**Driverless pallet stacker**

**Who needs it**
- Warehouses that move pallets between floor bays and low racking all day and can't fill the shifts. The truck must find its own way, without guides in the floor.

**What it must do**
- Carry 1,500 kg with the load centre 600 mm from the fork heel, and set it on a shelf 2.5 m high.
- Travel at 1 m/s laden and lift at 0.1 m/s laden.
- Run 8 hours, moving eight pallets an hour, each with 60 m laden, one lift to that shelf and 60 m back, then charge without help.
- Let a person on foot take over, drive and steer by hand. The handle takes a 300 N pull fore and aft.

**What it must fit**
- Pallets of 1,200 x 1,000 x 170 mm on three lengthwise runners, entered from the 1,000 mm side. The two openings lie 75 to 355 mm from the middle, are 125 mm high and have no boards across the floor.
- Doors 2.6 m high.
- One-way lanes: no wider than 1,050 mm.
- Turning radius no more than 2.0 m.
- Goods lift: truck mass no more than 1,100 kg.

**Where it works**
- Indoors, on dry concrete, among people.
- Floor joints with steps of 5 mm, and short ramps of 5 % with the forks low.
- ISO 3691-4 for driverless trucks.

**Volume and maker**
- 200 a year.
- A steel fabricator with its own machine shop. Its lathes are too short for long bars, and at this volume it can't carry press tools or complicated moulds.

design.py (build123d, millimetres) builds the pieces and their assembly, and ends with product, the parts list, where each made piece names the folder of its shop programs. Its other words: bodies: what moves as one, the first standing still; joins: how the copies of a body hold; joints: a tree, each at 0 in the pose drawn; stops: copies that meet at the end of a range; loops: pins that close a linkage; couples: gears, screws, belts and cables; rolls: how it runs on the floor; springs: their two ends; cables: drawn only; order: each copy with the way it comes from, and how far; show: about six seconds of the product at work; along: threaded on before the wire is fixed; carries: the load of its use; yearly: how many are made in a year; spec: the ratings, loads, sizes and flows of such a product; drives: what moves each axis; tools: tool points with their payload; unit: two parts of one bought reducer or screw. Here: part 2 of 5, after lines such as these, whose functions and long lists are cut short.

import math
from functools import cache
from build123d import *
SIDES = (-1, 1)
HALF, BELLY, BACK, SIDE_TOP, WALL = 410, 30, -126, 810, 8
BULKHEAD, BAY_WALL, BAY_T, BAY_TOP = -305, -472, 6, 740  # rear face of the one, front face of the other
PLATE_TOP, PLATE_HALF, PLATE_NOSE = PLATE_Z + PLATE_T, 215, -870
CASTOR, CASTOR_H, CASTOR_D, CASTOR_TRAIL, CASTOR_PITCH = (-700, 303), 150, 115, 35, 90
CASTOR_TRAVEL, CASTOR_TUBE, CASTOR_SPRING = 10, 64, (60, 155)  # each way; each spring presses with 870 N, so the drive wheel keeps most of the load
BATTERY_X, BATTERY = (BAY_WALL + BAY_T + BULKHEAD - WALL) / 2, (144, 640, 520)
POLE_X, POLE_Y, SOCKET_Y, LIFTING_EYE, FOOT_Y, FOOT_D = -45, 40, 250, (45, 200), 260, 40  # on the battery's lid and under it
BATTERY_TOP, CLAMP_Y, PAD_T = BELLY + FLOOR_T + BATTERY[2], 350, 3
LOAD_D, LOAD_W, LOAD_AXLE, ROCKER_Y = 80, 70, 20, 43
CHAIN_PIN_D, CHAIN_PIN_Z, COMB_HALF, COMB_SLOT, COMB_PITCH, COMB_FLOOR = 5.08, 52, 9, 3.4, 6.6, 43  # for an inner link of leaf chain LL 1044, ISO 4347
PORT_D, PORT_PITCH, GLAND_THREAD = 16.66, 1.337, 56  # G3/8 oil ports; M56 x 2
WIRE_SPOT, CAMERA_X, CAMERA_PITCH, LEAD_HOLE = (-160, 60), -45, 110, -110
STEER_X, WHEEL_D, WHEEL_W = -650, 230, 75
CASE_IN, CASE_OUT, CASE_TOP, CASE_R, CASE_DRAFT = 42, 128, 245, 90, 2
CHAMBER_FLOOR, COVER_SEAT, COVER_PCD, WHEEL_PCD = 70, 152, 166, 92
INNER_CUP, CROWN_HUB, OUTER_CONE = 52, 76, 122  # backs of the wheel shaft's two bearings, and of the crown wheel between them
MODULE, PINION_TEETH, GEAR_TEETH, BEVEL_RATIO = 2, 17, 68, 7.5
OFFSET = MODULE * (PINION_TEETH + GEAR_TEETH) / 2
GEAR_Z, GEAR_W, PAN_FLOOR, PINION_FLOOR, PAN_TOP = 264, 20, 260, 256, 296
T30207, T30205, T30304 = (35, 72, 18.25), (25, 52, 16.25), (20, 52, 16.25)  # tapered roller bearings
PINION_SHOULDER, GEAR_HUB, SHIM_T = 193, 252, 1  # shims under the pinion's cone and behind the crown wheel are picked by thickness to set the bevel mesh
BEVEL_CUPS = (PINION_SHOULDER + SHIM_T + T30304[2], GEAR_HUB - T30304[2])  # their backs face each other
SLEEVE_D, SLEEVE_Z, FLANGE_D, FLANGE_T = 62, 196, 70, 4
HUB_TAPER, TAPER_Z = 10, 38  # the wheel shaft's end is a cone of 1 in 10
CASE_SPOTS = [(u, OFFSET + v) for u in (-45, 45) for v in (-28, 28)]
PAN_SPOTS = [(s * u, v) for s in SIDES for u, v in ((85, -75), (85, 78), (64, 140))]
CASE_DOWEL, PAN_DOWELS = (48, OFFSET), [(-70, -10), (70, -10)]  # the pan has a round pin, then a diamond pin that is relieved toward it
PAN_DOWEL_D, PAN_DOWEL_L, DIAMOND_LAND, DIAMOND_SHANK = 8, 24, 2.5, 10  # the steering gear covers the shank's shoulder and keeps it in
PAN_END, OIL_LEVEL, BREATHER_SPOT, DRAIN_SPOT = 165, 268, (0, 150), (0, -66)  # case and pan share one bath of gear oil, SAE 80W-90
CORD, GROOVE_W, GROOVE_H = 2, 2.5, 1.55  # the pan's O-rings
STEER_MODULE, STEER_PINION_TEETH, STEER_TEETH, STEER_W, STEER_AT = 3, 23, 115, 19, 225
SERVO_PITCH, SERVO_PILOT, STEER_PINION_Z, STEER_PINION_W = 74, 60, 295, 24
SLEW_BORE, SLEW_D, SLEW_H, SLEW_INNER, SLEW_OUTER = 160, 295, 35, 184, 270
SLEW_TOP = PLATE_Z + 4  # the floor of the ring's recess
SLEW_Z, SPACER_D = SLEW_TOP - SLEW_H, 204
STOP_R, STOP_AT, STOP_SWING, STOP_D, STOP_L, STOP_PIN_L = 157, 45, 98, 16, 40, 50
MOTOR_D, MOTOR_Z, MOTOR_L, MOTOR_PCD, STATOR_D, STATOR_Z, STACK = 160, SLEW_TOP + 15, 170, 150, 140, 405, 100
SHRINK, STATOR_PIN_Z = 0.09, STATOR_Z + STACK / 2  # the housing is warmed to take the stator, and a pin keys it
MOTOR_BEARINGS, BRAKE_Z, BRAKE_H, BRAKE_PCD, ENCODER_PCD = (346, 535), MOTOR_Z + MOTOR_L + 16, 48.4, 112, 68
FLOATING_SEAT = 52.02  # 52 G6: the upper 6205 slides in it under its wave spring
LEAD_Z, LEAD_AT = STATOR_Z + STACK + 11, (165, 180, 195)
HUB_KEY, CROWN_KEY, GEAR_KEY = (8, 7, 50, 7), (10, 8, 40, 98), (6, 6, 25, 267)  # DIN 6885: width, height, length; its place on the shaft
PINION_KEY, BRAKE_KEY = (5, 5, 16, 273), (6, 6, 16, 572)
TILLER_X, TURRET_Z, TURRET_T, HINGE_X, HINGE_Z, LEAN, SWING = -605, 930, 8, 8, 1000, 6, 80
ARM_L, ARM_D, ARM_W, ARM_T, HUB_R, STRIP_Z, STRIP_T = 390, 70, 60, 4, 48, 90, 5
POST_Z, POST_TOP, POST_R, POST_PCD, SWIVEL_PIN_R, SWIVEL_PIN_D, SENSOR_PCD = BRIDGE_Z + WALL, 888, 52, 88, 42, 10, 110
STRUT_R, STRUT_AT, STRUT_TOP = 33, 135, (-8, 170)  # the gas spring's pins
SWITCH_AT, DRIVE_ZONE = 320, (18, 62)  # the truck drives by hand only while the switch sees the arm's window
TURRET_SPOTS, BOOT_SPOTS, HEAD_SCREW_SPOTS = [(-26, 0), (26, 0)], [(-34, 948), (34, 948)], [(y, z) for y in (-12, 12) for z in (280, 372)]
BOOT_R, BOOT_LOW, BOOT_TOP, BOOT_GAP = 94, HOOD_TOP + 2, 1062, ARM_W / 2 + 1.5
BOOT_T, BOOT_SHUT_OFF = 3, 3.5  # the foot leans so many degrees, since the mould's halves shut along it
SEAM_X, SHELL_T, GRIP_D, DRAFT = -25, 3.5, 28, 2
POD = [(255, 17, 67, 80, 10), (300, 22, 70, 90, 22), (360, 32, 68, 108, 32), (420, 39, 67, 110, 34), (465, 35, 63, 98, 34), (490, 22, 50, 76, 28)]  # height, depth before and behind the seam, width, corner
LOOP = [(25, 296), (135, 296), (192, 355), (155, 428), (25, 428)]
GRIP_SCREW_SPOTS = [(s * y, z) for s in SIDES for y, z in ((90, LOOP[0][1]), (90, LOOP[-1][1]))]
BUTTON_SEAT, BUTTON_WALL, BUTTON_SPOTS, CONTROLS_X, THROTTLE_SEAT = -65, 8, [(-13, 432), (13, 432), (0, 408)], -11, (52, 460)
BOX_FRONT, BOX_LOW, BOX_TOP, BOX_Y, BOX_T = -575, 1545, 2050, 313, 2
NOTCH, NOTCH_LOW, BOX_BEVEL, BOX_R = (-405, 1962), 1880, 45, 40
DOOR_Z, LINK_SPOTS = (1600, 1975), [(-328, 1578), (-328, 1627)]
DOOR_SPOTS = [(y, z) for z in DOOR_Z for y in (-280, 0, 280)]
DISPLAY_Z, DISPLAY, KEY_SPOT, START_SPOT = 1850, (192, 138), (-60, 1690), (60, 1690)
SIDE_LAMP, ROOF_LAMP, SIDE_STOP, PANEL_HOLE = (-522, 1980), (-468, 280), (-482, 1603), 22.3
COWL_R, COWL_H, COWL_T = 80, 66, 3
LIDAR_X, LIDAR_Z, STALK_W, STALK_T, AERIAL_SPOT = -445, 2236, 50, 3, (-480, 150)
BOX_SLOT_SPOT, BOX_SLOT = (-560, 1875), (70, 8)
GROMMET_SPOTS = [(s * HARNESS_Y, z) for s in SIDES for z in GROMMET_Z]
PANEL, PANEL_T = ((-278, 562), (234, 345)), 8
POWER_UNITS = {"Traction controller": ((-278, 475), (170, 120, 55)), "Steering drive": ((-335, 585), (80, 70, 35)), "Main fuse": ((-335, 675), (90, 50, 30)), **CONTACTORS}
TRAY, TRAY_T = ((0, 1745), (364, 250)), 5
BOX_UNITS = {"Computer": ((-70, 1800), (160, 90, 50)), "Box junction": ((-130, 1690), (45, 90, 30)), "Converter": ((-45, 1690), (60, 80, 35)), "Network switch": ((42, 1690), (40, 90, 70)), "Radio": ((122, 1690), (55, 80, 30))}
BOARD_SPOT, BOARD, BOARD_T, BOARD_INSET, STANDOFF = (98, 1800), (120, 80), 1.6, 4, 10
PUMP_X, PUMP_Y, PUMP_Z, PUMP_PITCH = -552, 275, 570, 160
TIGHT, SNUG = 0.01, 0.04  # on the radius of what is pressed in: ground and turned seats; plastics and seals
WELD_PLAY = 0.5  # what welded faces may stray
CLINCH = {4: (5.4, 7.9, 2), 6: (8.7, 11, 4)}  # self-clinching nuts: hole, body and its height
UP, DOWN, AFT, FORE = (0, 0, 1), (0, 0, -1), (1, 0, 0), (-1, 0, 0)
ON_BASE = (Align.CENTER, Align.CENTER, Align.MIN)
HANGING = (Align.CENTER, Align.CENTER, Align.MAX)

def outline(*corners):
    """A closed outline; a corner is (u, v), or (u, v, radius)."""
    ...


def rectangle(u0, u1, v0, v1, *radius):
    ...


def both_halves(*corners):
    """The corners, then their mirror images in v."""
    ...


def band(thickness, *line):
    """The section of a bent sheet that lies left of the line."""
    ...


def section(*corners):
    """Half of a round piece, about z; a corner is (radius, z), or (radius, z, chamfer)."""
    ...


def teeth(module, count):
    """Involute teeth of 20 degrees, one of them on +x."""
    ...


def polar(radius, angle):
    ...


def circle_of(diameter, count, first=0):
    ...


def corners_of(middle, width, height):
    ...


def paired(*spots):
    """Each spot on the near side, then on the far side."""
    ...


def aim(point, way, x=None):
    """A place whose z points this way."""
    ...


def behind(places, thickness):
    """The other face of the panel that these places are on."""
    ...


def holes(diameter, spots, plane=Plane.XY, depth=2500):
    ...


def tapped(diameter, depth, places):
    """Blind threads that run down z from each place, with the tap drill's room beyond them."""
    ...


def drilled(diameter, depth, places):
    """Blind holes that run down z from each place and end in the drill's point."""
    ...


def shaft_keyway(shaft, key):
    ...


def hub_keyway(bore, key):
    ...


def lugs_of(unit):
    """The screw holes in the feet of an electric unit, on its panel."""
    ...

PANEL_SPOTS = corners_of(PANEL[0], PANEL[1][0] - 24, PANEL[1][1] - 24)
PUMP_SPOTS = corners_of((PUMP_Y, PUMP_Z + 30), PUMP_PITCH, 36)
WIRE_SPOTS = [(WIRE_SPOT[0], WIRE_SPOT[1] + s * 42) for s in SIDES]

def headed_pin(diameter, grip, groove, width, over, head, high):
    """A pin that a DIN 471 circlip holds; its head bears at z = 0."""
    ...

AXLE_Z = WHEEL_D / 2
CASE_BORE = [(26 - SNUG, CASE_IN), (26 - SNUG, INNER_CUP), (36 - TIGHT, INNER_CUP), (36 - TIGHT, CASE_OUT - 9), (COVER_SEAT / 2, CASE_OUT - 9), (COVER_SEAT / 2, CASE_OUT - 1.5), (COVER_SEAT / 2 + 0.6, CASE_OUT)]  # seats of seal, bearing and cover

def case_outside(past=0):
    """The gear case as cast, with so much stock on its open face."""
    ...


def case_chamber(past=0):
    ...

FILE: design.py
def make_gear_case():
    top = CASE_TOP - AXLE_Z
    with BuildPart() as case:
        add(case_outside())
        add(case_chamber(), mode=Mode.SUBTRACT)
        split(bisect_by=Plane.ZX.offset(top), keep=Keep.BOTTOM)
        revolve(section((0, CASE_IN), *CASE_BORE, (0, CASE_OUT)), Axis.Z, mode=Mode.SUBTRACT)
        with Locations(aim((0, top, OFFSET), (0, 1, 0))):
            Cylinder(SLEEVE_D / 2, CASE_TOP - SLEEVE_Z + 1, align=HANGING, mode=Mode.SUBTRACT)
            Cylinder(20.5, 62, align=HANGING, mode=Mode.SUBTRACT)
        tapped(6, 12, [Pos(x, y, CASE_OUT) for x, y in circle_of(COVER_PCD, 6)])
        tapped(8, 16, [aim((x, top, y), (0, 1, 0)) for x, y in CASE_SPOTS])
        drilled(6, 12, [aim((-CASE_DOWEL[0], top, CASE_DOWEL[1]), (0, 1, 0))])
    return case.part


def make_case_cover():
    r, cup = COVER_SEAT / 2 - 0.03, OUTER_CONE + 16.25
    with BuildPart() as cover:
        revolve(section((0, 146), (35, 146, 2), (35, CASE_OUT + 8), (CASE_R - 1, CASE_OUT + 8, 1), (CASE_R - 1, CASE_OUT), (r, CASE_OUT), (r, CASE_OUT - 2), (r - 2, CASE_OUT - 2), (r - 2, CASE_OUT - 5.3), (r, CASE_OUT - 5.3), (r, CASE_OUT - 8, 0.8),
                        (26 - TIGHT, CASE_OUT - 8, 0.8), (26 - TIGHT, cup), (22, cup), (22, cup + 3), (0, cup + 3)), Axis.Z)
        holes(6.6, circle_of(COVER_PCD, 6))
        holes(10, [DRAIN_SPOT])
    return cover.part


def taper_radius(z):
    return 17.5 + TIGHT - (TAPER_Z - z) / HUB_TAPER / 2


def make_wheel_shaft():
    cone, step = INNER_CUP + T30207[2], OUTER_CONE - 3
    with BuildPart() as shaft:
        revolve(section((0, -38), (10, -38, 1.2), (10, -24), (8.8, -24), (8.8, -21), (taper_radius(-21), -21, 0.8), (17.5 + TIGHT, TAPER_Z), (17.5 + TIGHT, cone), (22, cone), (22, CROWN_HUB - SHIM_T), (17.49, CROWN_HUB - SHIM_T),
                        (17.49, step, 0.5), (12.5 + TIGHT, step), (12.5 + TIGHT, OUTER_CONE + 16, 1), (0, OUTER_CONE + 16)), Axis.Z)
        shaft_keyway(32, HUB_KEY)
        shaft_keyway(35, CROWN_KEY)
    return shaft.part


def make_wheel_hub():
    """The nut draws it tight on the shaft's cone."""
    with BuildPart() as hub:
        revolve(section((taper_radius(-22), -22, 0.5), (29.97, -22, 1), (29.97, 8), (60, 8, 0.5), (60, 22, 0.5), (26, 22), (26, 36, 1), (taper_radius(36), 36, 0.5)), Axis.Z)
        hub_keyway(32, HUB_KEY)
        holes(10, circle_of(WHEEL_PCD, 5))
    return hub.part


def make_bevel_spacer():
    """Faced to the length that preloads the two cones under the gear's nut."""
    low, high = BEVEL_CUPS[0] - 1.25, BEVEL_CUPS[1] + 1.25
    with BuildPart() as spacer:
        revolve(section((10.1, low), (13, low), (13, high), (10.1, high)), Axis.Z)
    return spacer.part


def make_bearing_sleeve():
    """It holds the bevel pinion's two cups, and its flange pilots the pan."""
    r, seat, top = SLEEVE_D / 2 + TIGHT, T30304[1] / 2 - TIGHT, CASE_TOP + FLANGE_T
    with BuildPart() as sleeve:
        revolve(section((seat, SLEEVE_Z, 0.8), (r, SLEEVE_Z, 1), (r, CASE_TOP), (FLANGE_D / 2 - 0.02, CASE_TOP), (FLANGE_D / 2 - 0.02, top, 0.8), (seat, top, 0.8),
                        (seat, BEVEL_CUPS[1]), (22, BEVEL_CUPS[1]), (22, BEVEL_CUPS[0]), (seat, BEVEL_CUPS[0])), Axis.Z)
    return sleeve.part


def pan_outline():
    return outline((-95, -90, 15), (95, -90, 15), (95, PAN_END, 75), (-95, PAN_END, 75))


def case_seal_line(wider=0):
    """The middle of the O-ring between case and pan, round the four screws."""
    return rectangle(-55 - wider, 55 + wider, OFFSET - 38 - wider, OFFSET + 38 + wider, 10 + wider)


def lid_seal_line(wider=0):
    """The middle of the O-ring between pan and steering gear, round gear and pinion."""
    small, large = 36 + wider, 76 + wider
    slant = math.degrees(math.asin((small - large) / OFFSET))
    (x0, y0), (x1, y1) = polar(small, slant), polar(large, slant)
    with BuildSketch() as sketch:
        with BuildLine():
            ThreePointArc((-x0, y0), (0, -small), (x0, y0))
            ThreePointArc((x1, OFFSET + y1), (0, OFFSET + large), (-x1, OFFSET + y1))
            for s in SIDES:
                Line((s * x0, y0), (s * x1, OFFSET + y1))
        make_face()
    return sketch.face()


FILLER = aim((0, PAN_END, OIL_LEVEL + 5), (0, 1, 0))


def make_gear_pan():
    with BuildPart() as pan:
        top, under = Plane.XY.offset(PAN_TOP), Plane.XY.offset(CASE_TOP)
        extrude(under * pan_outline(), PAN_TOP - CASE_TOP)
        holes(144, [(0, OFFSET)], top, PAN_TOP - PAN_FLOOR)
        holes(50, [(0, 0)], top, PAN_TOP - PINION_FLOOR)
        holes(48, [(0, OFFSET)])
        holes(FLANGE_D, [(0, OFFSET)], under, FLANGE_T)
        for face, line in ((under, case_seal_line), (top, lid_seal_line)):
            extrude(face * (line(GROOVE_W / 2) - line(-GROOVE_W / 2)), GROOVE_H, both=True, mode=Mode.SUBTRACT)
        holes(9, CASE_SPOTS)
        holes(15, CASE_SPOTS, Plane.XY.offset(PAN_FLOOR), 7)
        tapped(8, 18, [Pos(x, y, PAN_TOP) for x, y in PAN_SPOTS])
        drilled(6, 9, [aim((*CASE_DOWEL, CASE_TOP), DOWN)])
        drilled(PAN_DOWEL_D, 14, [Pos(*PAN_DOWELS[0], PAN_TOP)])
        drilled(DIAMOND_SHANK, PAN_DOWEL_L / 2, [Pos(*PAN_DOWELS[1], PAN_TOP)])
        with Locations(FILLER):
            Hole(5, 12)
    return pan.part


def make_drive_gear():
    with BuildPart() as gear:
        extrude(Plane.XY.offset(GEAR_Z) * teeth(MODULE, GEAR_TEETH), GEAR_W)
        with Locations((0, 0, GEAR_HUB)):
            Cylinder(14.5, GEAR_Z - GEAR_HUB, align=ON_BASE)
        holes(20, [(0, 0)])
        hub_keyway(20, GEAR_KEY)
    return gear.part


def make_motor_pinion():
    with BuildPart() as pinion:
        extrude(Plane.XY.offset(GEAR_Z - 1) * teeth(MODULE, PINION_TEETH), GEAR_W + 2)
        holes(14, [(0, 0)])
        hub_keyway(14, PINION_KEY)
    return pinion.part


def make_steering_gear():
    """It is also the lid of the gear pan."""
    with BuildPart() as gear:
        extrude(teeth(STEER_MODULE, STEER_TEETH), STEER_W)
        Hole(30)
        holes(9, PAN_SPOTS)
        holes(10, circle_of(SLEW_INNER, 8, 22.5))
        holes(STOP_D, [polar(STOP_R, STOP_AT)])
        holes(PAN_DOWEL_D, PAN_DOWELS)
        holes(10, [BREATHER_SPOT])
    return gear.part


def make_steering_pinion():
    with BuildPart() as pinion:
        extrude(teeth(STEER_MODULE, STEER_PINION_TEETH), STEER_PINION_W)
        Hole(11)
        hub_keyway(22, GEAR_KEY)
    return pinion.part


def make_slewing_spacer():
    low, r = PAN_TOP + STEER_W, SLEW_BORE / 2 - 0.03
    with BuildPart() as spacer:
        revolve(section((22, low - 5), (29.97, low - 5, 0.8), (29.97, low), (SPACER_D / 2, low, 0.5), (SPACER_D / 2, SLEW_Z, 0.5), (r, SLEW_Z), (r, SLEW_Z + 4, 0.8), (22, SLEW_Z + 4)), Axis.Z)
        holes(11, circle_of(SLEW_INNER, 8, 22.5))
    return spacer.part


def make_lower_shield():
    r, seat, seal = SLEW_BORE / 2 - 0.03, MOTOR_BEARINGS[0], 17.5 - SNUG
    with BuildPart() as shield:
        revolve(section((seal, seat - 15, 0.8), (35, seat - 15, 1), (35, SLEW_TOP - 5), (r, SLEW_TOP - 5, 0.8), (r, SLEW_TOP), (SPACER_D / 2, SLEW_TOP, 0.5), (SPACER_D / 2, MOTOR_Z, 0.5), (66.97, MOTOR_Z), (66.97, MOTOR_Z + 4, 0.8),
                        (26 - TIGHT / 2, MOTOR_Z + 4, 0.8), (26 - TIGHT / 2, seat), (22, seat), (22, seat - 3), (14, seat - 3), (14, seat - 6), (seal, seat - 6)), Axis.Z)
        holes(11, circle_of(SLEW_INNER, 8, 22.5))
        holes(5.5, circle_of(MOTOR_PCD, 4, 45))
    return shield.part


def radial(radius, angle, z):
    """A place on a round piece that looks outward."""
    return aim((*polar(radius, angle), z), (*polar(1, angle), 0), UP)


LEAD_PLACES = [radial(MOTOR_D / 2, angle, LEAD_Z) for angle in LEAD_AT]
STATOR_PIN = radial(MOTOR_D / 2, 0, STATOR_PIN_Z)


def make_motor_housing():
    top, seat = MOTOR_Z + MOTOR_L, (STATOR_D - SHRINK) / 2
    with BuildPart() as housing:
        revolve(section((67, MOTOR_Z, 0.5), (MOTOR_D / 2, MOTOR_Z, 0.5), (MOTOR_D / 2, top, 0.5), (seat, top, 0.8), (seat, STATOR_Z), (67, STATOR_Z)), Axis.Z)
        tapped(5, 11, [aim((x, y, z), way) for x, y in circle_of(MOTOR_PCD, 4, 45) for z, way in ((MOTOR_Z, DOWN), (top, UP))])
        with Locations(*LEAD_PLACES):
            Hole(5.25, 15)
        with Locations(STATOR_PIN):
            Hole(3, 15)
    return housing.part


def make_upper_shield():
    """Steel, since the brake's disc rubs on it."""
    low, r, seat = MOTOR_Z + MOTOR_L, (STATOR_D - SHRINK) / 2 - 0.03, MOTOR_BEARINGS[1]
    with BuildPart() as shield:
        revolve(section((FLOATING_SEAT / 2, seat - 3, 0.8), (35, seat - 3, 1), (35, low - 4), (r, low - 4, 0.8), (r, low), (MOTOR_D / 2, low), (MOTOR_D / 2, BRAKE_Z, 0.5), (19, BRAKE_Z), (19, seat + 16.5), (FLOATING_SEAT / 2, seat + 16.5)), Axis.Z)
        holes(5.5, circle_of(MOTOR_PCD, 4, 45))
        holes(6, circle_of(BRAKE_PCD, 3, 90))
    return shield.part


def make_motor_shaft():
    low, high = MOTOR_BEARINGS
    with BuildPart() as shaft:
        seat, nose, hub = 12.5 + TIGHT / 2, 7 + TIGHT, 9.5 + TIGHT
        revolve(section((0, GEAR_Z - 5), (nose, GEAR_Z - 5, 0.8), (nose, GEAR_Z - 2.1), (6.7, GEAR_Z - 2.1), (6.7, GEAR_Z - 1), (nose, GEAR_Z - 1), (nose, GEAR_Z + GEAR_W + 1), (11, GEAR_Z + GEAR_W + 1, 1),
                        (11, low - 2), (seat, low - 2, 0.4), (seat, low + 15), (17, low + 15), (17, STATOR_Z), (15 + 2 * TIGHT, STATOR_Z), (15 + 2 * TIGHT, high, 0.5), (seat, high), (seat, high + 15, 0.5),
                        (hub, high + 15), (hub, BRAKE_Z + 20), (9, BRAKE_Z + 20), (9, BRAKE_Z + 21.3), (hub, BRAKE_Z + 21.3), (hub, BRAKE_Z + 24, 0.5),
                        (5 + TIGHT / 2, BRAKE_Z + 24), (5 + TIGHT / 2, BRAKE_Z + BRAKE_H + 18, 0.5), (0, BRAKE_Z + BRAKE_H + 18)), Axis.Z)
        shaft_keyway(14, PINION_KEY)
        shaft_keyway(19, BRAKE_KEY)
    return shaft.part


# Tiller. The turret's pieces have x = 0 on its axis; the arm's have their origin on the hinge and z along the arm.

STRUT_FOOT = (HINGE_X - polar(STRUT_R, STRUT_AT)[1], HINGE_Z + polar(STRUT_R, STRUT_AT)[0])
SWITCH_SPOT = (HINGE_X + polar(STRUT_R, SWITCH_AT)[0], HINGE_Z + polar(STRUT_R, SWITCH_AT)[1])
SWIVEL_STOP = 90 + 2 * math.degrees(math.asin(SWIVEL_PIN_D / 2 / SWIVEL_PIN_R))
SWIVEL_PIN_SPOTS = [polar(SWIVEL_PIN_R, 90 + s * SWIVEL_STOP) for s in SIDES]
CHEEK_Y = ARM_W / 2 - ARM_T - 0.5 - WALL / 2


def make_tiller_post():
    seat = 23.5 - TIGHT / 2
    with BuildPart() as post:
        revolve(section((seat, POST_Z - 6, 0.5), (30, POST_Z - 6, 0.8), (30, POST_Z), (POST_R, POST_Z, 0.5), (POST_R, POST_TOP, 0.5), (seat, POST_TOP, 0.5), (seat, POST_TOP - 12), (20.5, POST_TOP - 12), (20.5, POST_Z + 6), (seat, POST_Z + 6)), Axis.Z)
        tapped(6, 14, [aim((x, y, POST_Z), DOWN) for x, y in circle_of(POST_PCD, 4, 45)])
        drilled(SWIVEL_PIN_D, 19, [Pos(x, y, POST_TOP) for x, y in SWIVEL_PIN_SPOTS])
    return post.part


def make_tiller_spindle():
    groove, r = POST_Z - 6, 12.5 + TIGHT / 2
    with BuildPart() as spindle:
        revolve(section((8, 775), (r, 775, 0.8), (r, groove - 1.3), (11.95, groove - 1.3), (11.95, groove), (r, groove), (r, POST_TOP), (15.5, POST_TOP), (15.5, POST_TOP + 8), (POST_R, POST_TOP + 8, 0.5), (POST_R, POST_TOP + 26, 0.5), (36, POST_TOP + 26), (36, TURRET_Z, 0.5), (8, TURRET_Z, 1)), Axis.Z)
        tapped(8, 14, [Pos(x, y, TURRET_Z) for x, y in TURRET_SPOTS])
        holes(SWIVEL_PIN_D, [(0, SWIVEL_PIN_R)])
    return spindle.part


def make_turret_base():
    with BuildPart() as base:
        Cylinder(60, TURRET_T, align=ON_BASE)
        Hole(8)
        holes(9, TURRET_SPOTS)
    return base.part


@cache
def make_turret_cheek():
    low = TURRET_Z + TURRET_T
    with BuildPart() as cheek:
        extrude(Plane.XZ * outline((-45, low), (45, low), (38, HINGE_Z + 26, 20), (-38, HINGE_Z + 26, 25)), WALL / 2, both=True)
        holes(18, [(HINGE_X, HINGE_Z)], Plane.XZ)
        holes(8, [STRUT_FOOT], Plane.XZ)
        holes(6.6, [SWITCH_SPOT], Plane.XZ)
        holes(4, BOOT_SPOTS, Plane.XZ)
    return cheek.part


@cache
def make_arm_side():
    """The gas spring's lower pin runs in the curved slot and stops the arm both ways."""
    play = math.degrees(0.2 / STRUT_R)
    with BuildPart() as side:
        with BuildSketch(Plane.XZ) as shape:
            Circle(HUB_R)
            Rectangle(ARM_D, ARM_L, align=(Align.CENTER, Align.MIN))
            fillet(shape.vertices().filter_by_position(Axis.Y, 10, HUB_R), 40)
            SlotArc(Edge.make_circle(STRUT_R, start_angle=90 + STRUT_AT - LEAN - SWING + play, end_angle=90 + STRUT_AT - LEAN - play), 8.4, mode=Mode.SUBTRACT)
            SlotArc(Edge.make_circle(STRUT_R, start_angle=SWITCH_AT - LEAN - DRIVE_ZONE[1], end_angle=SWITCH_AT - LEAN - DRIVE_ZONE[0]), 10, mode=Mode.SUBTRACT)
        extrude(amount=ARM_T / 2, both=True)
        holes(16, [(0, 0)], Plane.XZ)
        holes(8, [STRUT_TOP], Plane.XZ)
    return side.part


@cache
def make_arm_strip():
    with BuildPart() as strip:
        extrude(Plane.YZ * rectangle(ARM_T - ARM_W / 2, ARM_W / 2 - ARM_T, STRIP_Z, ARM_L), STRIP_T / 2, both=True)
        holes(5, HEAD_SCREW_SPOTS, Plane.YZ)
    return strip.part


def make_tiller_pin():
    return headed_pin(16, ARM_W + WELD_PLAY, 15.2, 1.1, TIGHT, 22, 4)


def tapered(places, diameter, length, mode):
    """Bosses or their recesses, with draft: wider up z from each place."""
    with Locations(*places):
        Cone(diameter / 2, diameter / 2 + length / 90, length, align=ON_BASE, mode=mode)


def bosses(places, diameter, length, within):
    """Moulded bosses that rise from each place into the wall."""
    with BuildPart() as boss:
        tapered(places, diameter, length, Mode.ADD)
        add(within, mode=Mode.INTERSECT)
    return boss.part


def roots(part, places, diameter):
    """The inside corners where these bosses meet the wall."""
    spots = [(edge, Plane(place).to_local_coords(edge @ 0.5)) for edge in part.edges() for place in places]
    return [edge for edge, p in spots if p.Z > 0.5 and abs(math.hypot(p.X, p.Y) - diameter / 2 - p.Z / 90) < 0.01 and edge.geom_type != GeomType.LINE]


SLOPE = math.tan(math.radians(DRAFT))
BOOT_PLACES = [aim((x, CHEEK_Y + WALL / 2, z), (0, 1, 0)) for x, z in BOOT_SPOTS]


def dome(wall):
    with BuildPart() as body:
        revolve(Plane.XZ * outline((0, BOOT_LOW - wall), (BOOT_R - 0.65 * wall, BOOT_LOW - wall), (68 - wall, 985, 60 + wall), (62 - wall, BOOT_TOP - wall, 52 - wall), (0, BOOT_TOP - wall)), Axis.Z)
        split(bisect_by=Plane((0, BOOT_GAP, BOOT_LOW - wall), z_dir=Vector(UP).rotate(Axis.X, BOOT_SHUT_OFF)), keep=Keep.TOP)
    return body.part


def boot_outside():
    with BuildPart() as outside:
        add(dome(0))
        tapered([place * Pos(0, 0, 7) for place in BOOT_PLACES], 8, 70, Mode.SUBTRACT)
    return outside.part


@cache
def make_tiller_boot():
    """One of two like halves, on either side of the arm."""
    with BuildPart() as boot:
        add(boot_outside())
        add(dome(BOOT_T), mode=Mode.SUBTRACT)
        split(bisect_by=Plane.ZX.offset(BOOT_GAP), keep=Keep.TOP)
        add(bosses(BOOT_PLACES, 13, 70, boot_outside()))
        fillet(roots(boot.part, BOOT_PLACES, 13), BOOT_T / 2)
        holes(4.5, BOOT_SPOTS, Plane.XZ)
    return boot.part


BUTTON_PLACES = [aim((BUTTON_SEAT, y, z), FORE) for y, z in BUTTON_SPOTS]
THROTTLE_PLACES = [aim((CONTROLS_X, s * THROTTLE_SEAT[0], THROTTLE_SEAT[1]), (0, s, 0), FORE) for s in SIDES]
BELLY_PLACE = Pos(CONTROLS_X, 0, POD[-1][0])
CONTROL_HOLES = [(BELLY_PLACE, 20), *[(place, 12) for place in THROTTLE_PLACES]]
HEAD_SCREW_PLACES = {way: [aim((way * ARM_D / 2, y, z), (way, 0, 0)) for y, z in HEAD_SCREW_SPOTS] for way in SIDES}
GRIP_SCREW_PLACES = {way: [aim((SEAM_X, y, z), (way, 0, 0)) for y, z in GRIP_SCREW_SPOTS] for way in SIDES}
GATES = {way: (SEAM_X, way * 37, POD[2][0]) for way in SIDES}  # each shell fills through a pin inside it


def shell_body(way, wall):
    """One side of the head's seam: its outside, or what lies so far inside it."""
    sections, past = [], 0 if wall else 20  # the outside runs on past the seam, round the loops' roots
    for z, before, behind, width, corner in POD:
        depth, half = (before if way < 0 else behind) - wall, width / 2 - wall
        sections.append(Plane.XY.offset(z) * outline(*both_halves((SEAM_X - way * past, half + past * SLOPE), (SEAM_X + way * depth, half - depth * SLOPE, min(corner - wall, 0.7 * depth)))))
    with BuildPart() as body:
        loft(sections)
        for z, up in ((POD[0][0] + wall, -1), (POD[-1][0] - wall, 1)):
            split(bisect_by=Plane((SEAM_X, 0, z - up * 0.1), z_dir=(way * SLOPE, 0, up)), keep=Keep.BOTTOM)
        if wall == SHELL_T:  # floor and roof blend into the wall inside
            ends = body.faces().sort_by(Axis.Z)
            fillet([e for face in (ends[0], ends[-1]) for e in face.edges() if abs(e.center().X - SEAM_X) > 0.1], SHELL_T / 2)
        for s in SIDES:
            with BuildLine() as path:
                FilletPolyline(*[(SEAM_X, s * y, z) for y, z in LOOP], radius=45)
            with BuildSketch(Plane(path.wire() @ 0, z_dir=path.wire() % 0)):
                Circle(GRIP_D / 2 - wall)
            sweep(path=path.wire())
            if past:  # the loop blends into the pod
                fillet(body.edges(Select.NEW), SHELL_T / 2)
        if past:
            split(bisect_by=Plane((SEAM_X, 0, 0), z_dir=(way, 0, 0)), keep=Keep.TOP)
    return body.part


@cache
def shell_outside(way):
    with BuildPart() as outside:
        add(shell_body(way, 0))
        tapered([place * Pos(0, 0, 4) for place in HEAD_SCREW_PLACES[way]], 11, 30, Mode.SUBTRACT)
        if way < 0:
            with Locations(*BUTTON_PLACES):
                Cone(12, 11, 4, align=HANGING)
        else:
            tapered([place * Pos(0, 0, 4) for place in GRIP_SCREW_PLACES[way]], 6.5, 20, Mode.SUBTRACT)
    return outside.part


def shell(way):
    """As it leaves the mould."""
    depth = way * ARM_D / 2 - SEAM_X
    with BuildPart() as half:
        add(shell_outside(way))
        add(shell_body(way, SHELL_T), mode=Mode.SUBTRACT)
        add(bosses(HEAD_SCREW_PLACES[way], 16, 30, shell_outside(way)))
        fillet(roots(half.part, HEAD_SCREW_PLACES[way], 16), SHELL_T / 2)
        add(bosses(GRIP_SCREW_PLACES[way], 7 if way < 0 else 11, 20, shell_outside(way)))
        add(bosses([aim(GATES[way], (way, 0, 0))], 3.2, 80, shell_body(way, 1)))
        if way < 0:  # level seats for the buttons' nuts
            with Locations(*behind(BUTTON_PLACES, 3)):
                Cone(11.5, 11, BUTTON_WALL - 3, align=ON_BASE)
        split(bisect_by=Plane((SEAM_X, 0, 0), z_dir=(way, 0, 0)), keep=Keep.TOP)
        extrude(outline(*both_halves((SEAM_X, ARM_W / 2 + 0.2 + abs(depth) * SLOPE), (SEAM_X + depth, ARM_W / 2 + 0.2))), POD[0][0] + 12, mode=Mode.SUBTRACT)  # the arm comes in here
        for places, bore in ((HEAD_SCREW_PLACES[way], 5.5), (BUTTON_PLACES, 16.3) if way < 0 else (GRIP_SCREW_PLACES[way], 3.2)):
            with Locations(*places):
                Hole(bore / 2, 10)
        if way < 0:
            tapered([place * Pos(0, 0, 10.5) * Rot(180, 0, 0) for place in GRIP_SCREW_PLACES[way]], 2.1, 10.5, Mode.SUBTRACT)
    return half.part


def make_front_shell():
    return shell(-1)


def make_back_shell():
    with BuildPart() as half:
        add(shell(1))
        for place, bore in CONTROL_HOLES:
            with Locations(place):
                Hole(bore / 2, 12)
    return half.part


# Control box, TIG welded

BOX_FLOOR_LINE = [(BOX_FRONT, DOOR_Z[0] + 15), (BOX_FRONT, BOX_LOW, BOX_R), (BULKHEAD - BOX_T, BOX_LOW)]
BOX_BACK_LINE = [(BULKHEAD, BOX_LOW), (BULKHEAD, NOTCH_LOW, 4), (*NOTCH, 2), (NOTCH[0], BOX_TOP - BOX_T)]
BOX_ROOF_LINE = [(NOTCH[0], BOX_TOP), (BOX_FRONT + BOX_BEVEL, BOX_TOP, 4), (BOX_FRONT, BOX_TOP - BOX_BEVEL, 4), (BOX_FRONT, DOOR_Z[1] - 15)]
TRAY_SPOTS = corners_of(TRAY[0], TRAY[1][0] - 18, TRAY[1][1] - 80)
BOARD_SPOTS = corners_of((0, 0), BOARD[0] - 2 * BOARD_INSET, BOARD[1] - 2 * BOARD_INSET)
STANDOFF_SPOTS = [(BOARD_SPOT[0] + u, BOARD_SPOT[1] + v) for u, v in BOARD_SPOTS]
DISPLAY_SPOTS = corners_of((0, DISPLAY_Z), DISPLAY[0] + 16, DISPLAY[1] - 10)
LIDAR_SPOTS, COWL_SPOTS = circle_of(84, 3, 90), circle_of(134, 2)


@cache
def make_box_side():
    with BuildPart() as side:
        extrude(Plane.XZ * outline(BOX_FLOOR_LINE[1], *BOX_BACK_LINE[:3], *BOX_ROOF_LINE[:3]), BOX_T / 2, both=True)
        holes(PANEL_HOLE, [SIDE_LAMP, SIDE_STOP], Plane.XZ)
        holes(9, LINK_SPOTS, Plane.XZ)
        with BuildSketch(Plane.XZ):  # warm air leaves here
            with Locations(BOX_SLOT_SPOT):
                SlotOverall(*BOX_SLOT, rotation=90)
        extrude(amount=BOX_T, both=True, mode=Mode.SUBTRACT)
    return side.part


def make_box_floor():
    with BuildPart() as floor:
        extrude(Plane.XZ * band(BOX_T, *BOX_FLOOR_LINE), BOX_Y - BOX_T, both=True)
        holes(CLINCH[4][0], DOOR_SPOTS[:3], Plane.YZ)
        with BuildSketch(Plane.XY.offset(BOX_LOW)):  # vents
            with Locations((-430, 0)), GridLocations(0, 30, 1, 9):
                SlotOverall(120, 6)
        extrude(amount=BOX_T, mode=Mode.SUBTRACT)
    return floor.part


def make_box_back():
    with BuildPart() as back:
        extrude(Plane.XZ * band(BOX_T, *BOX_BACK_LINE), BOX_Y - BOX_T, both=True)
        holes(4.5, TRAY_SPOTS, Plane.YZ)
        holes(22, GROMMET_SPOTS, Plane.YZ)
    return back.part


def make_box_roof():
    with BuildPart() as roof:
        extrude(Plane.XZ * band(BOX_T, *BOX_ROOF_LINE), BOX_Y - BOX_T, both=True)
        holes(CLINCH[4][0], DOOR_SPOTS[3:], Plane.YZ)
        holes(PANEL_HOLE, [*paired(ROOF_LAMP), AERIAL_SPOT])
        holes(22, [(LIDAR_X, 0)])
    return roof.part


def make_box_door():
    with BuildPart() as door:
        extrude(Plane.YZ * rectangle(-BOX_Y, BOX_Y, DOOR_Z[0] - 12, DOOR_Z[1] + 12, 5), -BOX_T)
        extrude(Plane.YZ * rectangle(-DISPLAY[0] / 2, DISPLAY[0] / 2, DISPLAY_Z - DISPLAY[1] / 2, DISPLAY_Z + DISPLAY[1] / 2, 2), -BOX_T, mode=Mode.SUBTRACT)
        holes(4.5, DOOR_SPOTS, Plane.YZ)
        holes(CLINCH[4][0], DISPLAY_SPOTS, Plane.YZ)
        holes(PANEL_HOLE, [KEY_SPOT, START_SPOT], Plane.YZ)
    return door.part


def make_scanner_post():
    with BuildPart() as post:
        Box(STALK_W, STALK_W, LIDAR_Z - ARM_T - BOX_TOP, align=ON_BASE)
        Box(STALK_W - 2 * STALK_T, STALK_W - 2 * STALK_T, LIDAR_Z, mode=Mode.SUBTRACT)
    return post.part


def make_scanner_plate():
    with BuildPart() as plate:
        Cylinder(75, ARM_T, align=HANGING)
        Hole(12)
        holes(5.5, LIDAR_SPOTS)
        holes(4.5, COWL_SPOTS)
    return plate.part


def cowl_body(wall):
    with BuildPart() as body:
        revolve(Plane.XZ * outline((0, 0), (COWL_R - wall, 0), (COWL_R - 0.5 - wall, 10 - 0.3 * wall, 6), (50 - 0.6 * wall, COWL_H - wall, 12 - wall), (0, COWL_H - wall)), Axis.Z)
    return body.part


def make_scanner_cowl():
    with BuildPart() as cowl:
        add(cowl_body(0))
        add(cowl_body(COWL_T), mode=Mode.SUBTRACT)
        holes(72, [(0, 0)])
        add(bosses([Pos(spot) for spot in COWL_SPOTS], 8.5, COWL_H, cowl_body(1)))
        add(bosses([aim((*spot, 30), DOWN) for spot in COWL_SPOTS], 2.8, 30, cowl_body(COWL_T)), mode=Mode.SUBTRACT)
    return cowl.part


def panel(size, thickness, units, tap, spots, clearance):
    with BuildPart() as plate:
        (y, z), (width, height) = size
        extrude(Plane.YZ * rectangle(y - width / 2, y + width / 2, z - height / 2, z + height / 2, 5), -thickness)
        holes(tap, [spot for unit in units.values() for spot in lugs_of(unit)], Plane.YZ)
        holes(clearance, spots, Plane.YZ)
    return plate.part


def make_power_panel():
    return panel(PANEL, PANEL_T, POWER_UNITS, 5, PANEL_SPOTS, 6.6)


def make_box_tray():
    with BuildPart() as tray:
        add(panel(TRAY, TRAY_T, BOX_UNITS, 4, TRAY_SPOTS, 4.5))
        holes(3, STANDOFF_SPOTS, Plane.YZ)
    return tray.part


def make_control_board():
    with BuildPart() as board:
        extrude(rectangle(-BOARD[0] / 2, BOARD[0] / 2, -BOARD[1] / 2, BOARD[1] / 2), BOARD_T)
        holes(3.2, BOARD_SPOTS)
    return board.part


# Standard parts

@cache
def make_screw(standard, d, length):
    head, high, key = {"ISO4762": {3: (5.5, 3, 2.5), 4: (7, 4, 3), 5: (8.5, 5, 4), 6: (10, 6, 5), 8: (13, 8, 6), 10: (16, 10, 8), 12: (18, 12, 10)},
                       "ISO7380": {4: (7.6, 2.2, 2.5), 5: (9.5, 2.75, 3), 6: (10.5, 3.3, 4), 8: (14, 4.4, 5)}, "ISO4026": {6: (6, 0, 3)}, "ISO10642": {12: (2.24 * 12, 0, 8)},
                       "TAPPING": {2.9: (5.6, 2.4, 2), 4.2: (8, 3.1, 2.5)}}[standard][d]
    crown = [(head / 2, 0), (head / 2, high, high * (0.1 if standard == "ISO4762" else 0.7))] if high else []
    neck = [(d / 2, (d - head) / 2), (head / 2, 0)] if standard == "ISO10642" else [(d / 2, 0)]
    with BuildPart() as screw:
        revolve(section((0, -length), (d / 2, -length, 0.1 * d), *neck, *crown, (0, high)), Axis.Z)
        with BuildSketch(Plane.XY.offset(high)):
            RegularPolygon(key / 2, 6, major_radius=False)
        extrude(amount=-(0.55 * high or min(key, 4.5)), mode=Mode.SUBTRACT)
    return screw.part


@cache
def make_nut(bore, across, high):
    with BuildPart() as nut:
        with BuildSketch():
            RegularPolygon(across / 2, 6, major_radius=False)
            Circle(bore / 2, mode=Mode.SUBTRACT)
        extrude(amount=high)
    return nut.part


@cache
def make_clinch_nut(d):
    shank, body, high = CLINCH[d]
    with BuildPart() as nut:
        revolve(section((d / 2, -0.9), (shank / 2, -0.9), (shank / 2, 0), (body / 2, 0), (body / 2, high), (d / 2, high)), Axis.Z)
    return nut.part


@cache
def make_ring(bore, outside, high):
    """A washer, shim, bush or seal, standing on z = 0."""
    with BuildPart() as ring:
        Cylinder(outside / 2, high, align=ON_BASE)
        Hole(bore / 2)
    return ring.part


@cache
def make_dowel(d, length):
    with BuildPart() as dowel:
        revolve(section((0, 0), (d / 2, 0, 0.1 * d), (d / 2, length, 0.1 * d), (0, length)), Axis.Z)
    return dowel.part


def make_diamond_pin():
    """Its shank is pressed in below z = 0; its head bears on two lands, toward +y and -y."""
    shank, head, half = DIAMOND_SHANK / 2 + TIGHT, PAN_DOWEL_D / 2 - TIGHT / 2, PAN_DOWEL_L / 2
    with BuildPart() as pin:
        revolve(section((0, -half), (shank, -half, 0.8), (shank, 0), (head, 0), (head, half, 1), (0, half)), Axis.Z)
        for s in SIDES:
            extrude(outline(*both_halves((s * 0.75 * head, 0), (s * DIAMOND_LAND / 2, 0.95 * head), (s * DIAMOND_LAND / 2, 2 * head), (s * 2 * head, 2 * head))), half, mode=Mode.SUBTRACT)
    return pin.part


@cache
def make_key(key):
    with BuildPart() as part:
        with BuildSketch():
            SlotOverall(key[2], key[0])
        extrude(amount=key[1])
    return part.part


@cache
def make_circlip(groove, thickness):
    with BuildPart() as clip:
        with BuildSketch():
            with Locations((0, 0.03 * groove)):
                Circle(0.61 * groove)
            with Locations((0, -0.56 * groove)):
                RectangleRounded(0.5 * groove, 0.26 * groove, 0.08 * groove)
            Circle(groove / 2, mode=Mode.SUBTRACT)
            Rectangle(0.1 * groove, groove, align=(Align.CENTER, Align.MAX), mode=Mode.SUBTRACT)
        extrude(amount=thickness)
    return clip.part


@cache
def make_e_clip(groove, outside, thickness):
    with BuildPart() as clip:
        with BuildSketch():
            Circle(outside / 2)
            Circle(groove / 2, mode=Mode.SUBTRACT)
            Rectangle(outside, 0.85 * groove, align=(Align.MIN, Align.CENTER), mode=Mode.SUBTRACT)
        extrude(amount=thickness)
    return clip.part


@cache
def make_o_ring(bore, cord):
    with BuildPart() as ring:
        Torus((bore + cord) / 2, cord / 2)
    return ring.part


def make_laid_o_ring(line):
    """An O-ring as it lies in a groove that isn't round."""
    path = line.outer_wire()
    with BuildPart() as ring:
        with BuildSketch(Plane(path @ 0, z_dir=path % 0)):
            Circle(CORD / 2)
        sweep(path=path)
    return ring.part


@cache
def make_inner_ring(bore, outside, width):
    return make_ring(bore, bore + 0.32 * (outside - bore), width)


@cache
def make_outer_ring(bore, outside, width):
    """With the balls and their seals."""
    with BuildPart() as ring:
        lip, race = (bore + 0.32 * (outside - bore)) / 2 + 0.05, outside / 2 - 0.15 * (outside - bore)
        revolve(section((lip, 0.5), (race, 0.5), (race, 0), (outside / 2, 0, 0.3), (outside / 2, width, 0.3), (race, width), (race, width - 0.5), (lip, width - 0.5)), Axis.Z)
    return ring.part


def taper_race(bore, outside, z):
    return 0.17 * bore + 0.33 * outside + 0.24 * z


@cache
def make_taper_cup(bore, outside, width):
    with BuildPart() as cup:
        revolve(section((taper_race(bore, outside, 0), 0), (outside / 2, 0, 1), (outside / 2, width - 3.25), (taper_race(bore, outside, width - 3.25), width - 3.25)), Axis.Z)
    return cup.part


@cache
def make_taper_cone(bore, outside, width):
    """With its rollers and cage."""
    with BuildPart() as cone:
        rib = bore / 2 + 0.16 * (outside - bore)
        revolve(section((bore / 2, 1.25), (taper_race(bore, outside, 1.25) - 0.04, 1.25), (taper_race(bore, outside, width - 3.5) - 0.04, width - 3.5), (rib, width - 2), (rib, width), (bore / 2, width)), Axis.Z)
    return cone.part

# Bought units of the running gear and the lift

@cache
def make_load_roller():
    half, seat = LOAD_W / 2, 23.5 - TIGHT
    with BuildPart() as roller:
        revolve(section((seat, -half), (LOAD_D / 2, -half, 3), (LOAD_D / 2, half, 3), (seat, half), (seat, half - 14), (21, half - 14), (21, 14 - half), (seat, 14 - half)), Axis.Z)
    return roller.part


@cache
def make_castor_top():
    """The flange and the tube in which the sprung slider runs between two shoulders."""
    low, high = CASTOR_SPRING
    with BuildPart() as top:
        extrude(rectangle(-56, 56, -56, 56, 10), -6)
        revolve(section((0, 0), (CASTOR_TUBE / 2, 0), (CASTOR_TUBE / 2, high + 10, 2), (0, high + 10)), Axis.Z)
        revolve(section((0, -6), (22.05, -6), (22.05, 14 - CASTOR_TRAVEL), (26.05, 14 - CASTOR_TRAVEL), (26.05, low + CASTOR_TRAVEL), (23.5, low + CASTOR_TRAVEL), (23.5, high), (0, high)), Axis.Z, mode=Mode.SUBTRACT)
        holes(9, corners_of((0, 0), CASTOR_PITCH, CASTOR_PITCH))
    return top.part


@cache
def make_castor_slider():
    with BuildPart() as slider:
        revolve(section((0, -33), (16, -33), (16, -29), (10, -29), (10, -17), (22, -17), (22, 14), (26, 14), (26, CASTOR_SPRING[0]), (0, CASTOR_SPRING[0])), Axis.Z)
    return slider.part


CASTOR_AXLE = (CASTOR_TRAIL, CASTOR_D / 2 - CASTOR_H)


@cache
def make_castor_fork():
    x, z = CASTOR_AXLE
    with BuildPart() as fork:
        extrude(Plane.XZ * outline((-38, -17.05), (42, -17.05), (x + 18, z - 16, 12), (x - 18, z - 16, 12), (-38, -37)), 35, both=True)
        with Locations((0, 0, -28.95)):
            Box(200, 58, 100, align=HANGING, mode=Mode.SUBTRACT)
        Hole(10.05)
        with Locations(aim((x, 0, z), (0, 1, 0))):
            Cylinder(7.5, 74)
    return fork.part


@cache
def make_castor_wheel():
    with BuildPart() as wheel:
        revolve(section((7.55, -28.9), (18, -28.9), (18, -20), (42, -20), (42, -27.5), (CASTOR_D / 2, -27.5, 3), (CASTOR_D / 2, 27.5, 3), (42, 27.5), (42, 20), (18, 20), (18, 28.9), (7.55, 28.9)), Axis.Z)
    return wheel.part


@cache
def make_thrust_roller():
    """A barrel roller in a cup, which takes the side thrust on the channel's web."""
    with BuildPart() as insert:
        Cylinder(10, 14, align=HANGING)
        with Locations(aim((0, 0, -4 - WELD_PLAY), AFT)):
            Cylinder(6, 12)
    return insert.part


@cache
def make_anchor_pin():
    r, grip = CHAIN_PIN_D / 2, 2 * COMB_HALF + 0.2
    with BuildPart() as pin:
        revolve(section((0, 2), (4, 2, 0.4), (4, 0), (r, 0), (r, -grip), (2, -grip), (2, -grip - 0.75), (r, -grip - 0.75), (r, -grip - 3, 0.5), (0, -grip - 3)), Axis.Z)
    return pin.part


@cache
def make_hose_fitting():
    with BuildPart() as fitting:
        add(make_nut(8, 19, 9))
        revolve(section((4, -12), (PORT_D / 2, -12, 1), (PORT_D / 2, 0), (8, 0), (8, 9), (10, 9), (10, 30, 1), (4, 30)), Axis.Z)
    return fitting.part


def plug(d, length, across):
    with BuildPart() as part:
        with BuildSketch():
            RegularPolygon(across / 2, 6, major_radius=False)
        extrude(amount=7)
        Cylinder(d / 2, length, align=HANGING)
    return part.part


def make_port_plug():
    return plug(PORT_D, 12, 19)


@cache
def make_bleed_screw():
    return plug(5, 6, 8)


def make_breather():
    return plug(10, 10, 14)


@cache
def make_oil_plug():
    return plug(10, 8, 14)


def make_pump_unit():
    """Motor over valve block over tank, with a foot for the wall."""
    wall = BAY_WALL - PUMP_X
    with BuildPart() as pump:
        extrude(rectangle(-65, wall - 6, -60, 60, 4), 60)
        extrude(Plane.YZ.offset(wall) * rectangle(-92, 92, 0, 60, 6), -6)
        Cylinder(58, 8, align=HANGING)
        extrude(Plane.XY.offset(-8) * rectangle(-125, wall - 5, -105, 65, 20), -172)  # 5 litres; the stroke takes 3.5
        with Locations((-100, -80, -8)):  # filler and breather
            Cylinder(16, 10, align=ON_BASE)
        revolve(Plane.XZ * outline((0, 60), (57, 60), (57, 225, 12), (0, 225)), Axis.Z)
        with Locations((-72, 0, 160)):  # its contactor
            Box(40, 50, 60)
        with Locations(aim((-65, -8, 30), FORE), aim((-65, -42, 30), FORE)):  # lowering and relief valves
            Cylinder(14, 50, align=ON_BASE)
        holes(6.6, [(y - PUMP_Y, z - PUMP_Z) for y, z in PUMP_SPOTS], Plane.YZ.offset(wall), 8)
        with Locations(PUMP_PORT):
            Hole(PORT_D / 2, 14)
    return pump.part


PUMP_PORT = aim((-65, 35, 30), FORE)


def make_wire_encoder():
    with BuildPart() as encoder:
        extrude(rectangle(-20, 20, -50, 50, 4), 4)
        extrude(rectangle(-38, 38, -32, 32, 8), 80)
        Cylinder(6, 92, align=ON_BASE)
        holes(5.5, [(x - WIRE_SPOT[0], y - WIRE_SPOT[1]) for x, y in WIRE_SPOTS])
    return encoder.part


def make_wire_eye():
    with BuildPart() as eye:
        Cylinder(2.5, 10, align=HANGING)
        Cylinder(6, 12, align=ON_BASE)
        holes(4, [(0, 7)], Plane.XZ)
    return eye.part


# Bought parts of the drive unit

def make_drive_rim():
    with BuildPart() as rim:
        revolve(section((30, -6), (84, -6), (86, -WHEEL_W / 2), (94, -WHEEL_W / 2), (94, WHEEL_W / 2), (86, WHEEL_W / 2), (84, 8), (30, 8)), Axis.Z)
        holes(11, circle_of(WHEEL_PCD, 5))
    return rim.part


def make_drive_tyre():
    with BuildPart() as tyre:
        revolve(section((94, -WHEEL_W / 2), (WHEEL_D / 2, -WHEEL_W / 2, 4), (WHEEL_D / 2, WHEEL_W / 2, 4), (94, WHEEL_W / 2)), Axis.Z)
    return tyre.part


def make_crown_wheel():
    with BuildPart() as crown:
        revolve(section((17.5, CROWN_HUB), (27, CROWN_HUB, 1), (27, 100), (44, 100), (48, OFFSET + 10.5), (70, OFFSET + 14.5), (70, 116), (21, 116), (21, OUTER_CONE - 2), (17.5, OUTER_CONE - 2)), Axis.Z)
        hub_keyway(35, CROWN_KEY)
    return crown.part


def make_bevel_pinion():
    top = GEAR_Z + GEAR_W
    with BuildPart() as pinion:
        revolve(section((0, AXLE_Z + 48), (10, AXLE_Z + 48), (14, AXLE_Z + 70), (14, PINION_SHOULDER), (10 + TIGHT / 2, PINION_SHOULDER), (10 + TIGHT / 2, GEAR_HUB), (10, GEAR_HUB), (10, top - 1), (8, top - 1), (8, top + 10, 1), (0, top + 10)), Axis.Z)
        shaft_keyway(20, GEAR_KEY)
    return pinion.part


SLEW_RACE = (SLEW_BORE + SLEW_D) / 4


def make_slewing_outer():
    r, mid = SLEW_RACE + 0.05, SLEW_H / 2
    with BuildPart() as ring:
        revolve(section((r, 0), (SLEW_D / 2, 0, 1.5), (SLEW_D / 2, SLEW_H, 1.5), (r, SLEW_H), (r, mid + 10), (r + 10, mid), (r, mid - 10)), Axis.Z)
        holes(10, circle_of(SLEW_OUTER, 8, 22.5))
    return ring.part


def make_slewing_inner():
    r, mid = SLEW_RACE, SLEW_H / 2
    with BuildPart() as ring:
        revolve(section((SLEW_BORE / 2, 0, 1), (r, 0), (r, mid - 10), (r + 10, mid), (r, mid + 10), (r, SLEW_H), (SLEW_BORE / 2, SLEW_H, 1)), Axis.Z)
        holes(11, circle_of(SLEW_INNER, 8, 22.5))
    return ring.part


def make_stator():
    with BuildPart() as stator:
        revolve(section((43, 0), (46, 0), (46, -20, 4), (65, -20, 4), (65, 0), (STATOR_D / 2, 0), (STATOR_D / 2, STACK), (65, STACK), (65, STACK + 20, 4), (46, STACK + 20, 4), (46, STACK), (43, STACK)), Axis.Z)
        with Locations(radial(STATOR_D / 2, 0, STATOR_PIN_Z - STATOR_Z)):
            Hole(3.05, 4.5)
    return stator.part


def make_rotor():
    return make_ring(30, 85, STACK)


def make_brake_body():
    with BuildPart() as body:
        revolve(section((19, 9.1), (64, 9.1), (64, BRAKE_H, 1), (12, BRAKE_H), (12, 26), (19, 26)), Axis.Z)
        with Locations(*circle_of(BRAKE_PCD, 3, 90)):
            Cylinder(5, 10, align=ON_BASE)
        holes(6.4, circle_of(BRAKE_PCD, 3, 90))
        holes(3, circle_of(ENCODER_PCD, 2), Plane.XY.offset(BRAKE_H), 8)
    return body.part


def make_brake_disc():
    with BuildPart() as disc:
        revolve(section((9.5, 0.05), (50, 0.05), (50, 9.05), (17, 9.05), (17, 20), (9.5, 20)), Axis.Z)
        hub_keyway(19, BRAKE_KEY)
    return disc.part


def make_encoder_body():
    with BuildPart() as body:
        revolve(section((12, 0), (38, 0), (38, 3), (29, 3), (29, 26, 2), (0, 26), (0, 20), (12, 20)), Axis.Z)
        holes(3.4, circle_of(ENCODER_PCD, 2))
    return body.part


def make_servo_case():
    """Planetary reducer and servo motor; z = 0 is the flange's face."""
    with BuildPart() as case:
        extrude(rectangle(-45, 45, -45, 45, 8), 10)
        revolve(section((14.05, -40), (SERVO_PILOT / 2 - 0.02, -40, 1), (SERVO_PILOT / 2 - 0.02, 0), (40, 0), (40, 100, 2), (0, 100), (0, -10), (14.05, -10)), Axis.Z)
        extrude(rectangle(-30, 30, -30, 30, 7), 205)
        Cylinder(27, 230, align=ON_BASE)
        holes(6.6, corners_of((0, 0), SERVO_PITCH, SERVO_PITCH))
    return case.part


def make_servo_shaft():
    top = PLATE_TOP - 10.05 - STEER_PINION_Z
    with BuildPart() as shaft:
        revolve(section((0, 0.5), (11, 0.5, 0.8), (11, STEER_PINION_W), (14, STEER_PINION_W), (14, top), (0, top)), Axis.Z)
        with Locations((11, 0, STEER_PINION_W / 2)):  # its key
            Box(5, 6, 18)
        tapped(8, 18, [aim((0, 0, 0.5), DOWN)])
    return shaft.part


# Bought parts of the tiller

def make_angle_sensor():
    with BuildPart() as body:
        revolve(section((22, 0), (36, 0), (36, -24, 2), (18.05, -24), (18.05, -6), (22, -6)), Axis.Z)
        extrude(rectangle(-8, 8, -SENSOR_PCD / 2 - 7, SENSOR_PCD / 2 + 7, 5), -4)
        holes(44, [(0, 0)], depth=6)
        holes(4.5, circle_of(SENSOR_PCD, 2, 90))
    return body.part


def make_strut_tube():
    """Its eye lies at the origin, on a pin along y."""
    with BuildPart() as tube:
        revolve(section((0, 0), (4, 0), (4, -12), (9, -12, 2), (9, -112, 2), (4.05, -112), (4.05, -20), (0, -20)), Axis.Z)
        with Locations(Plane.XZ):
            Cylinder(7, ARM_W - 2 * ARM_T - 0.4)
            Hole(4.05)
    return tube.part


def make_strut_rod():
    with BuildPart() as rod:
        Cylinder(4, 115, align=ON_BASE)
        with Locations(Plane.XZ):
            Cylinder(7, 2 * CHEEK_Y - WALL - 0.4)
            Hole(4.05)
    return rod.part


@cache
def make_tiller_button():
    with BuildPart() as button:
        revolve(section((0, -18), (8, -18, 1), (8, 0), (10, 0), (10, 4), (7.5, 4), (7.5, 8, 1.5), (0, 8)), Axis.Z)
    return button.part


@cache
def make_throttle():
    with BuildPart() as wing:
        revolve(section((0, -16), (6 + SNUG, -16, 1), (6 + SNUG, 0), (8, 0), (8, 6), (0, 6)), Axis.Z)
        extrude(Plane.XY.offset(6) * outline((-26, -6, 5), (0, -13, 20), (34, -6, 5), (34, 6, 5), (0, 13, 20), (-26, 6, 5)), 22)
    return wing.part


def make_belly_switch():
    with BuildPart() as switch:
        revolve(Plane.XZ * outline((0, -25), (10 + SNUG, -25, 1), (10 + SNUG, 0), (35, 0), (30, 18, 14), (0, 20)), Axis.Z)
    return switch.part


# Bought electrics

def make_battery():
    with BuildPart() as battery:
        top = BATTERY[2]
        extrude(rectangle(-BATTERY[0] / 2, BATTERY[0] / 2, -BATTERY[1] / 2, BATTERY[1] / 2, 5), top)
        with Locations(*[(POLE_X, s * POLE_Y, top) for s in SIDES]):
            Cylinder(12, 20, align=ON_BASE)
        with Locations(*paired((0, FOOT_Y))):  # two coned feet centre it in the well
            add(revolve(section((0, -10), (FOOT_D / 2, -10, 5), (FOOT_D / 2, 0), (0, 0)), Axis.Z, mode=Mode.PRIVATE))
        with Locations((POLE_X, SOCKET_Y, top)):  # keyed socket for the charging leads
            Box(36, 40, 20, align=ON_BASE)
        for s in SIDES:
            with BuildSketch(Plane.YZ.offset(s * LIFTING_EYE[0])):
                with Locations((s * LIFTING_EYE[1], top + 18)):
                    Circle(22)
                    Circle(12, mode=Mode.SUBTRACT)
            extrude(amount=4, both=True)
    return battery.part


def make_battery_pad():
    with BuildPart() as pad:
        Box(40, 600, PAD_T, align=HANGING)
    return pad.part


def make_electric_unit(unit):
    """A case on two feet, with a row of terminals on its front."""
    width, height, depth = unit[1]
    with BuildPart() as case:
        extrude(rectangle(-width / 2 - 13, width / 2 + 13, -height / 2, height / 2, 3), 4)
        extrude(rectangle(-width / 2, width / 2, -height / 2, height / 2, 3), depth)
        with Locations((0, 0, depth)):
            Box(*((width - 10, 16) if width > height else (16, height - 10)), 8, align=ON_BASE)
        holes(5.5 if unit not in BOX_UNITS.values() else 4.5, lugs_of(((0, 0), unit[1])))
    return case.part


@cache
def make_standoff():
    with BuildPart() as standoff:
        add(make_nut(3, 5.5, STANDOFF))
        Cylinder(1.5, 3, align=ON_BASE)
        Cylinder(1.5, TRAY_T - 1, align=HANGING)
    return standoff.part


def panel_device(*head):
    """A device for a 22 mm panel hole; a nut holds it from behind."""
    with BuildPart() as device:
        revolve(Plane.XZ * outline((0, -40), (9, -40), (9, -14), (11, -14), (11, 0), *head), Axis.Z)
    return device.part


@cache
def make_stop_button():
    return panel_device((14.75, 0), (14.75, 11), (10, 11), (10, 20), (20, 22), (20, 37, 8), (0, 39))


@cache
def make_lamp():
    return panel_device((30, 0), (30, 8), (27, 8), (26, 50, 20), (0, 52))


@cache
def make_side_lamp():
    return panel_device((32, 0), (32, 6), (29, 6), (24, 20, 12), (0, 22))


def make_key_switch():
    return panel_device((14.75, 0), (14.75, 12), (9, 12), (9, 22, 2), (0, 22))


def make_start_button():
    return panel_device((14.75, 0), (14.75, 11), (11, 11), (11, 13, 1), (0, 13))


def make_aerial():
    return panel_device((20, 0), (16, 38, 10), (0, 40))
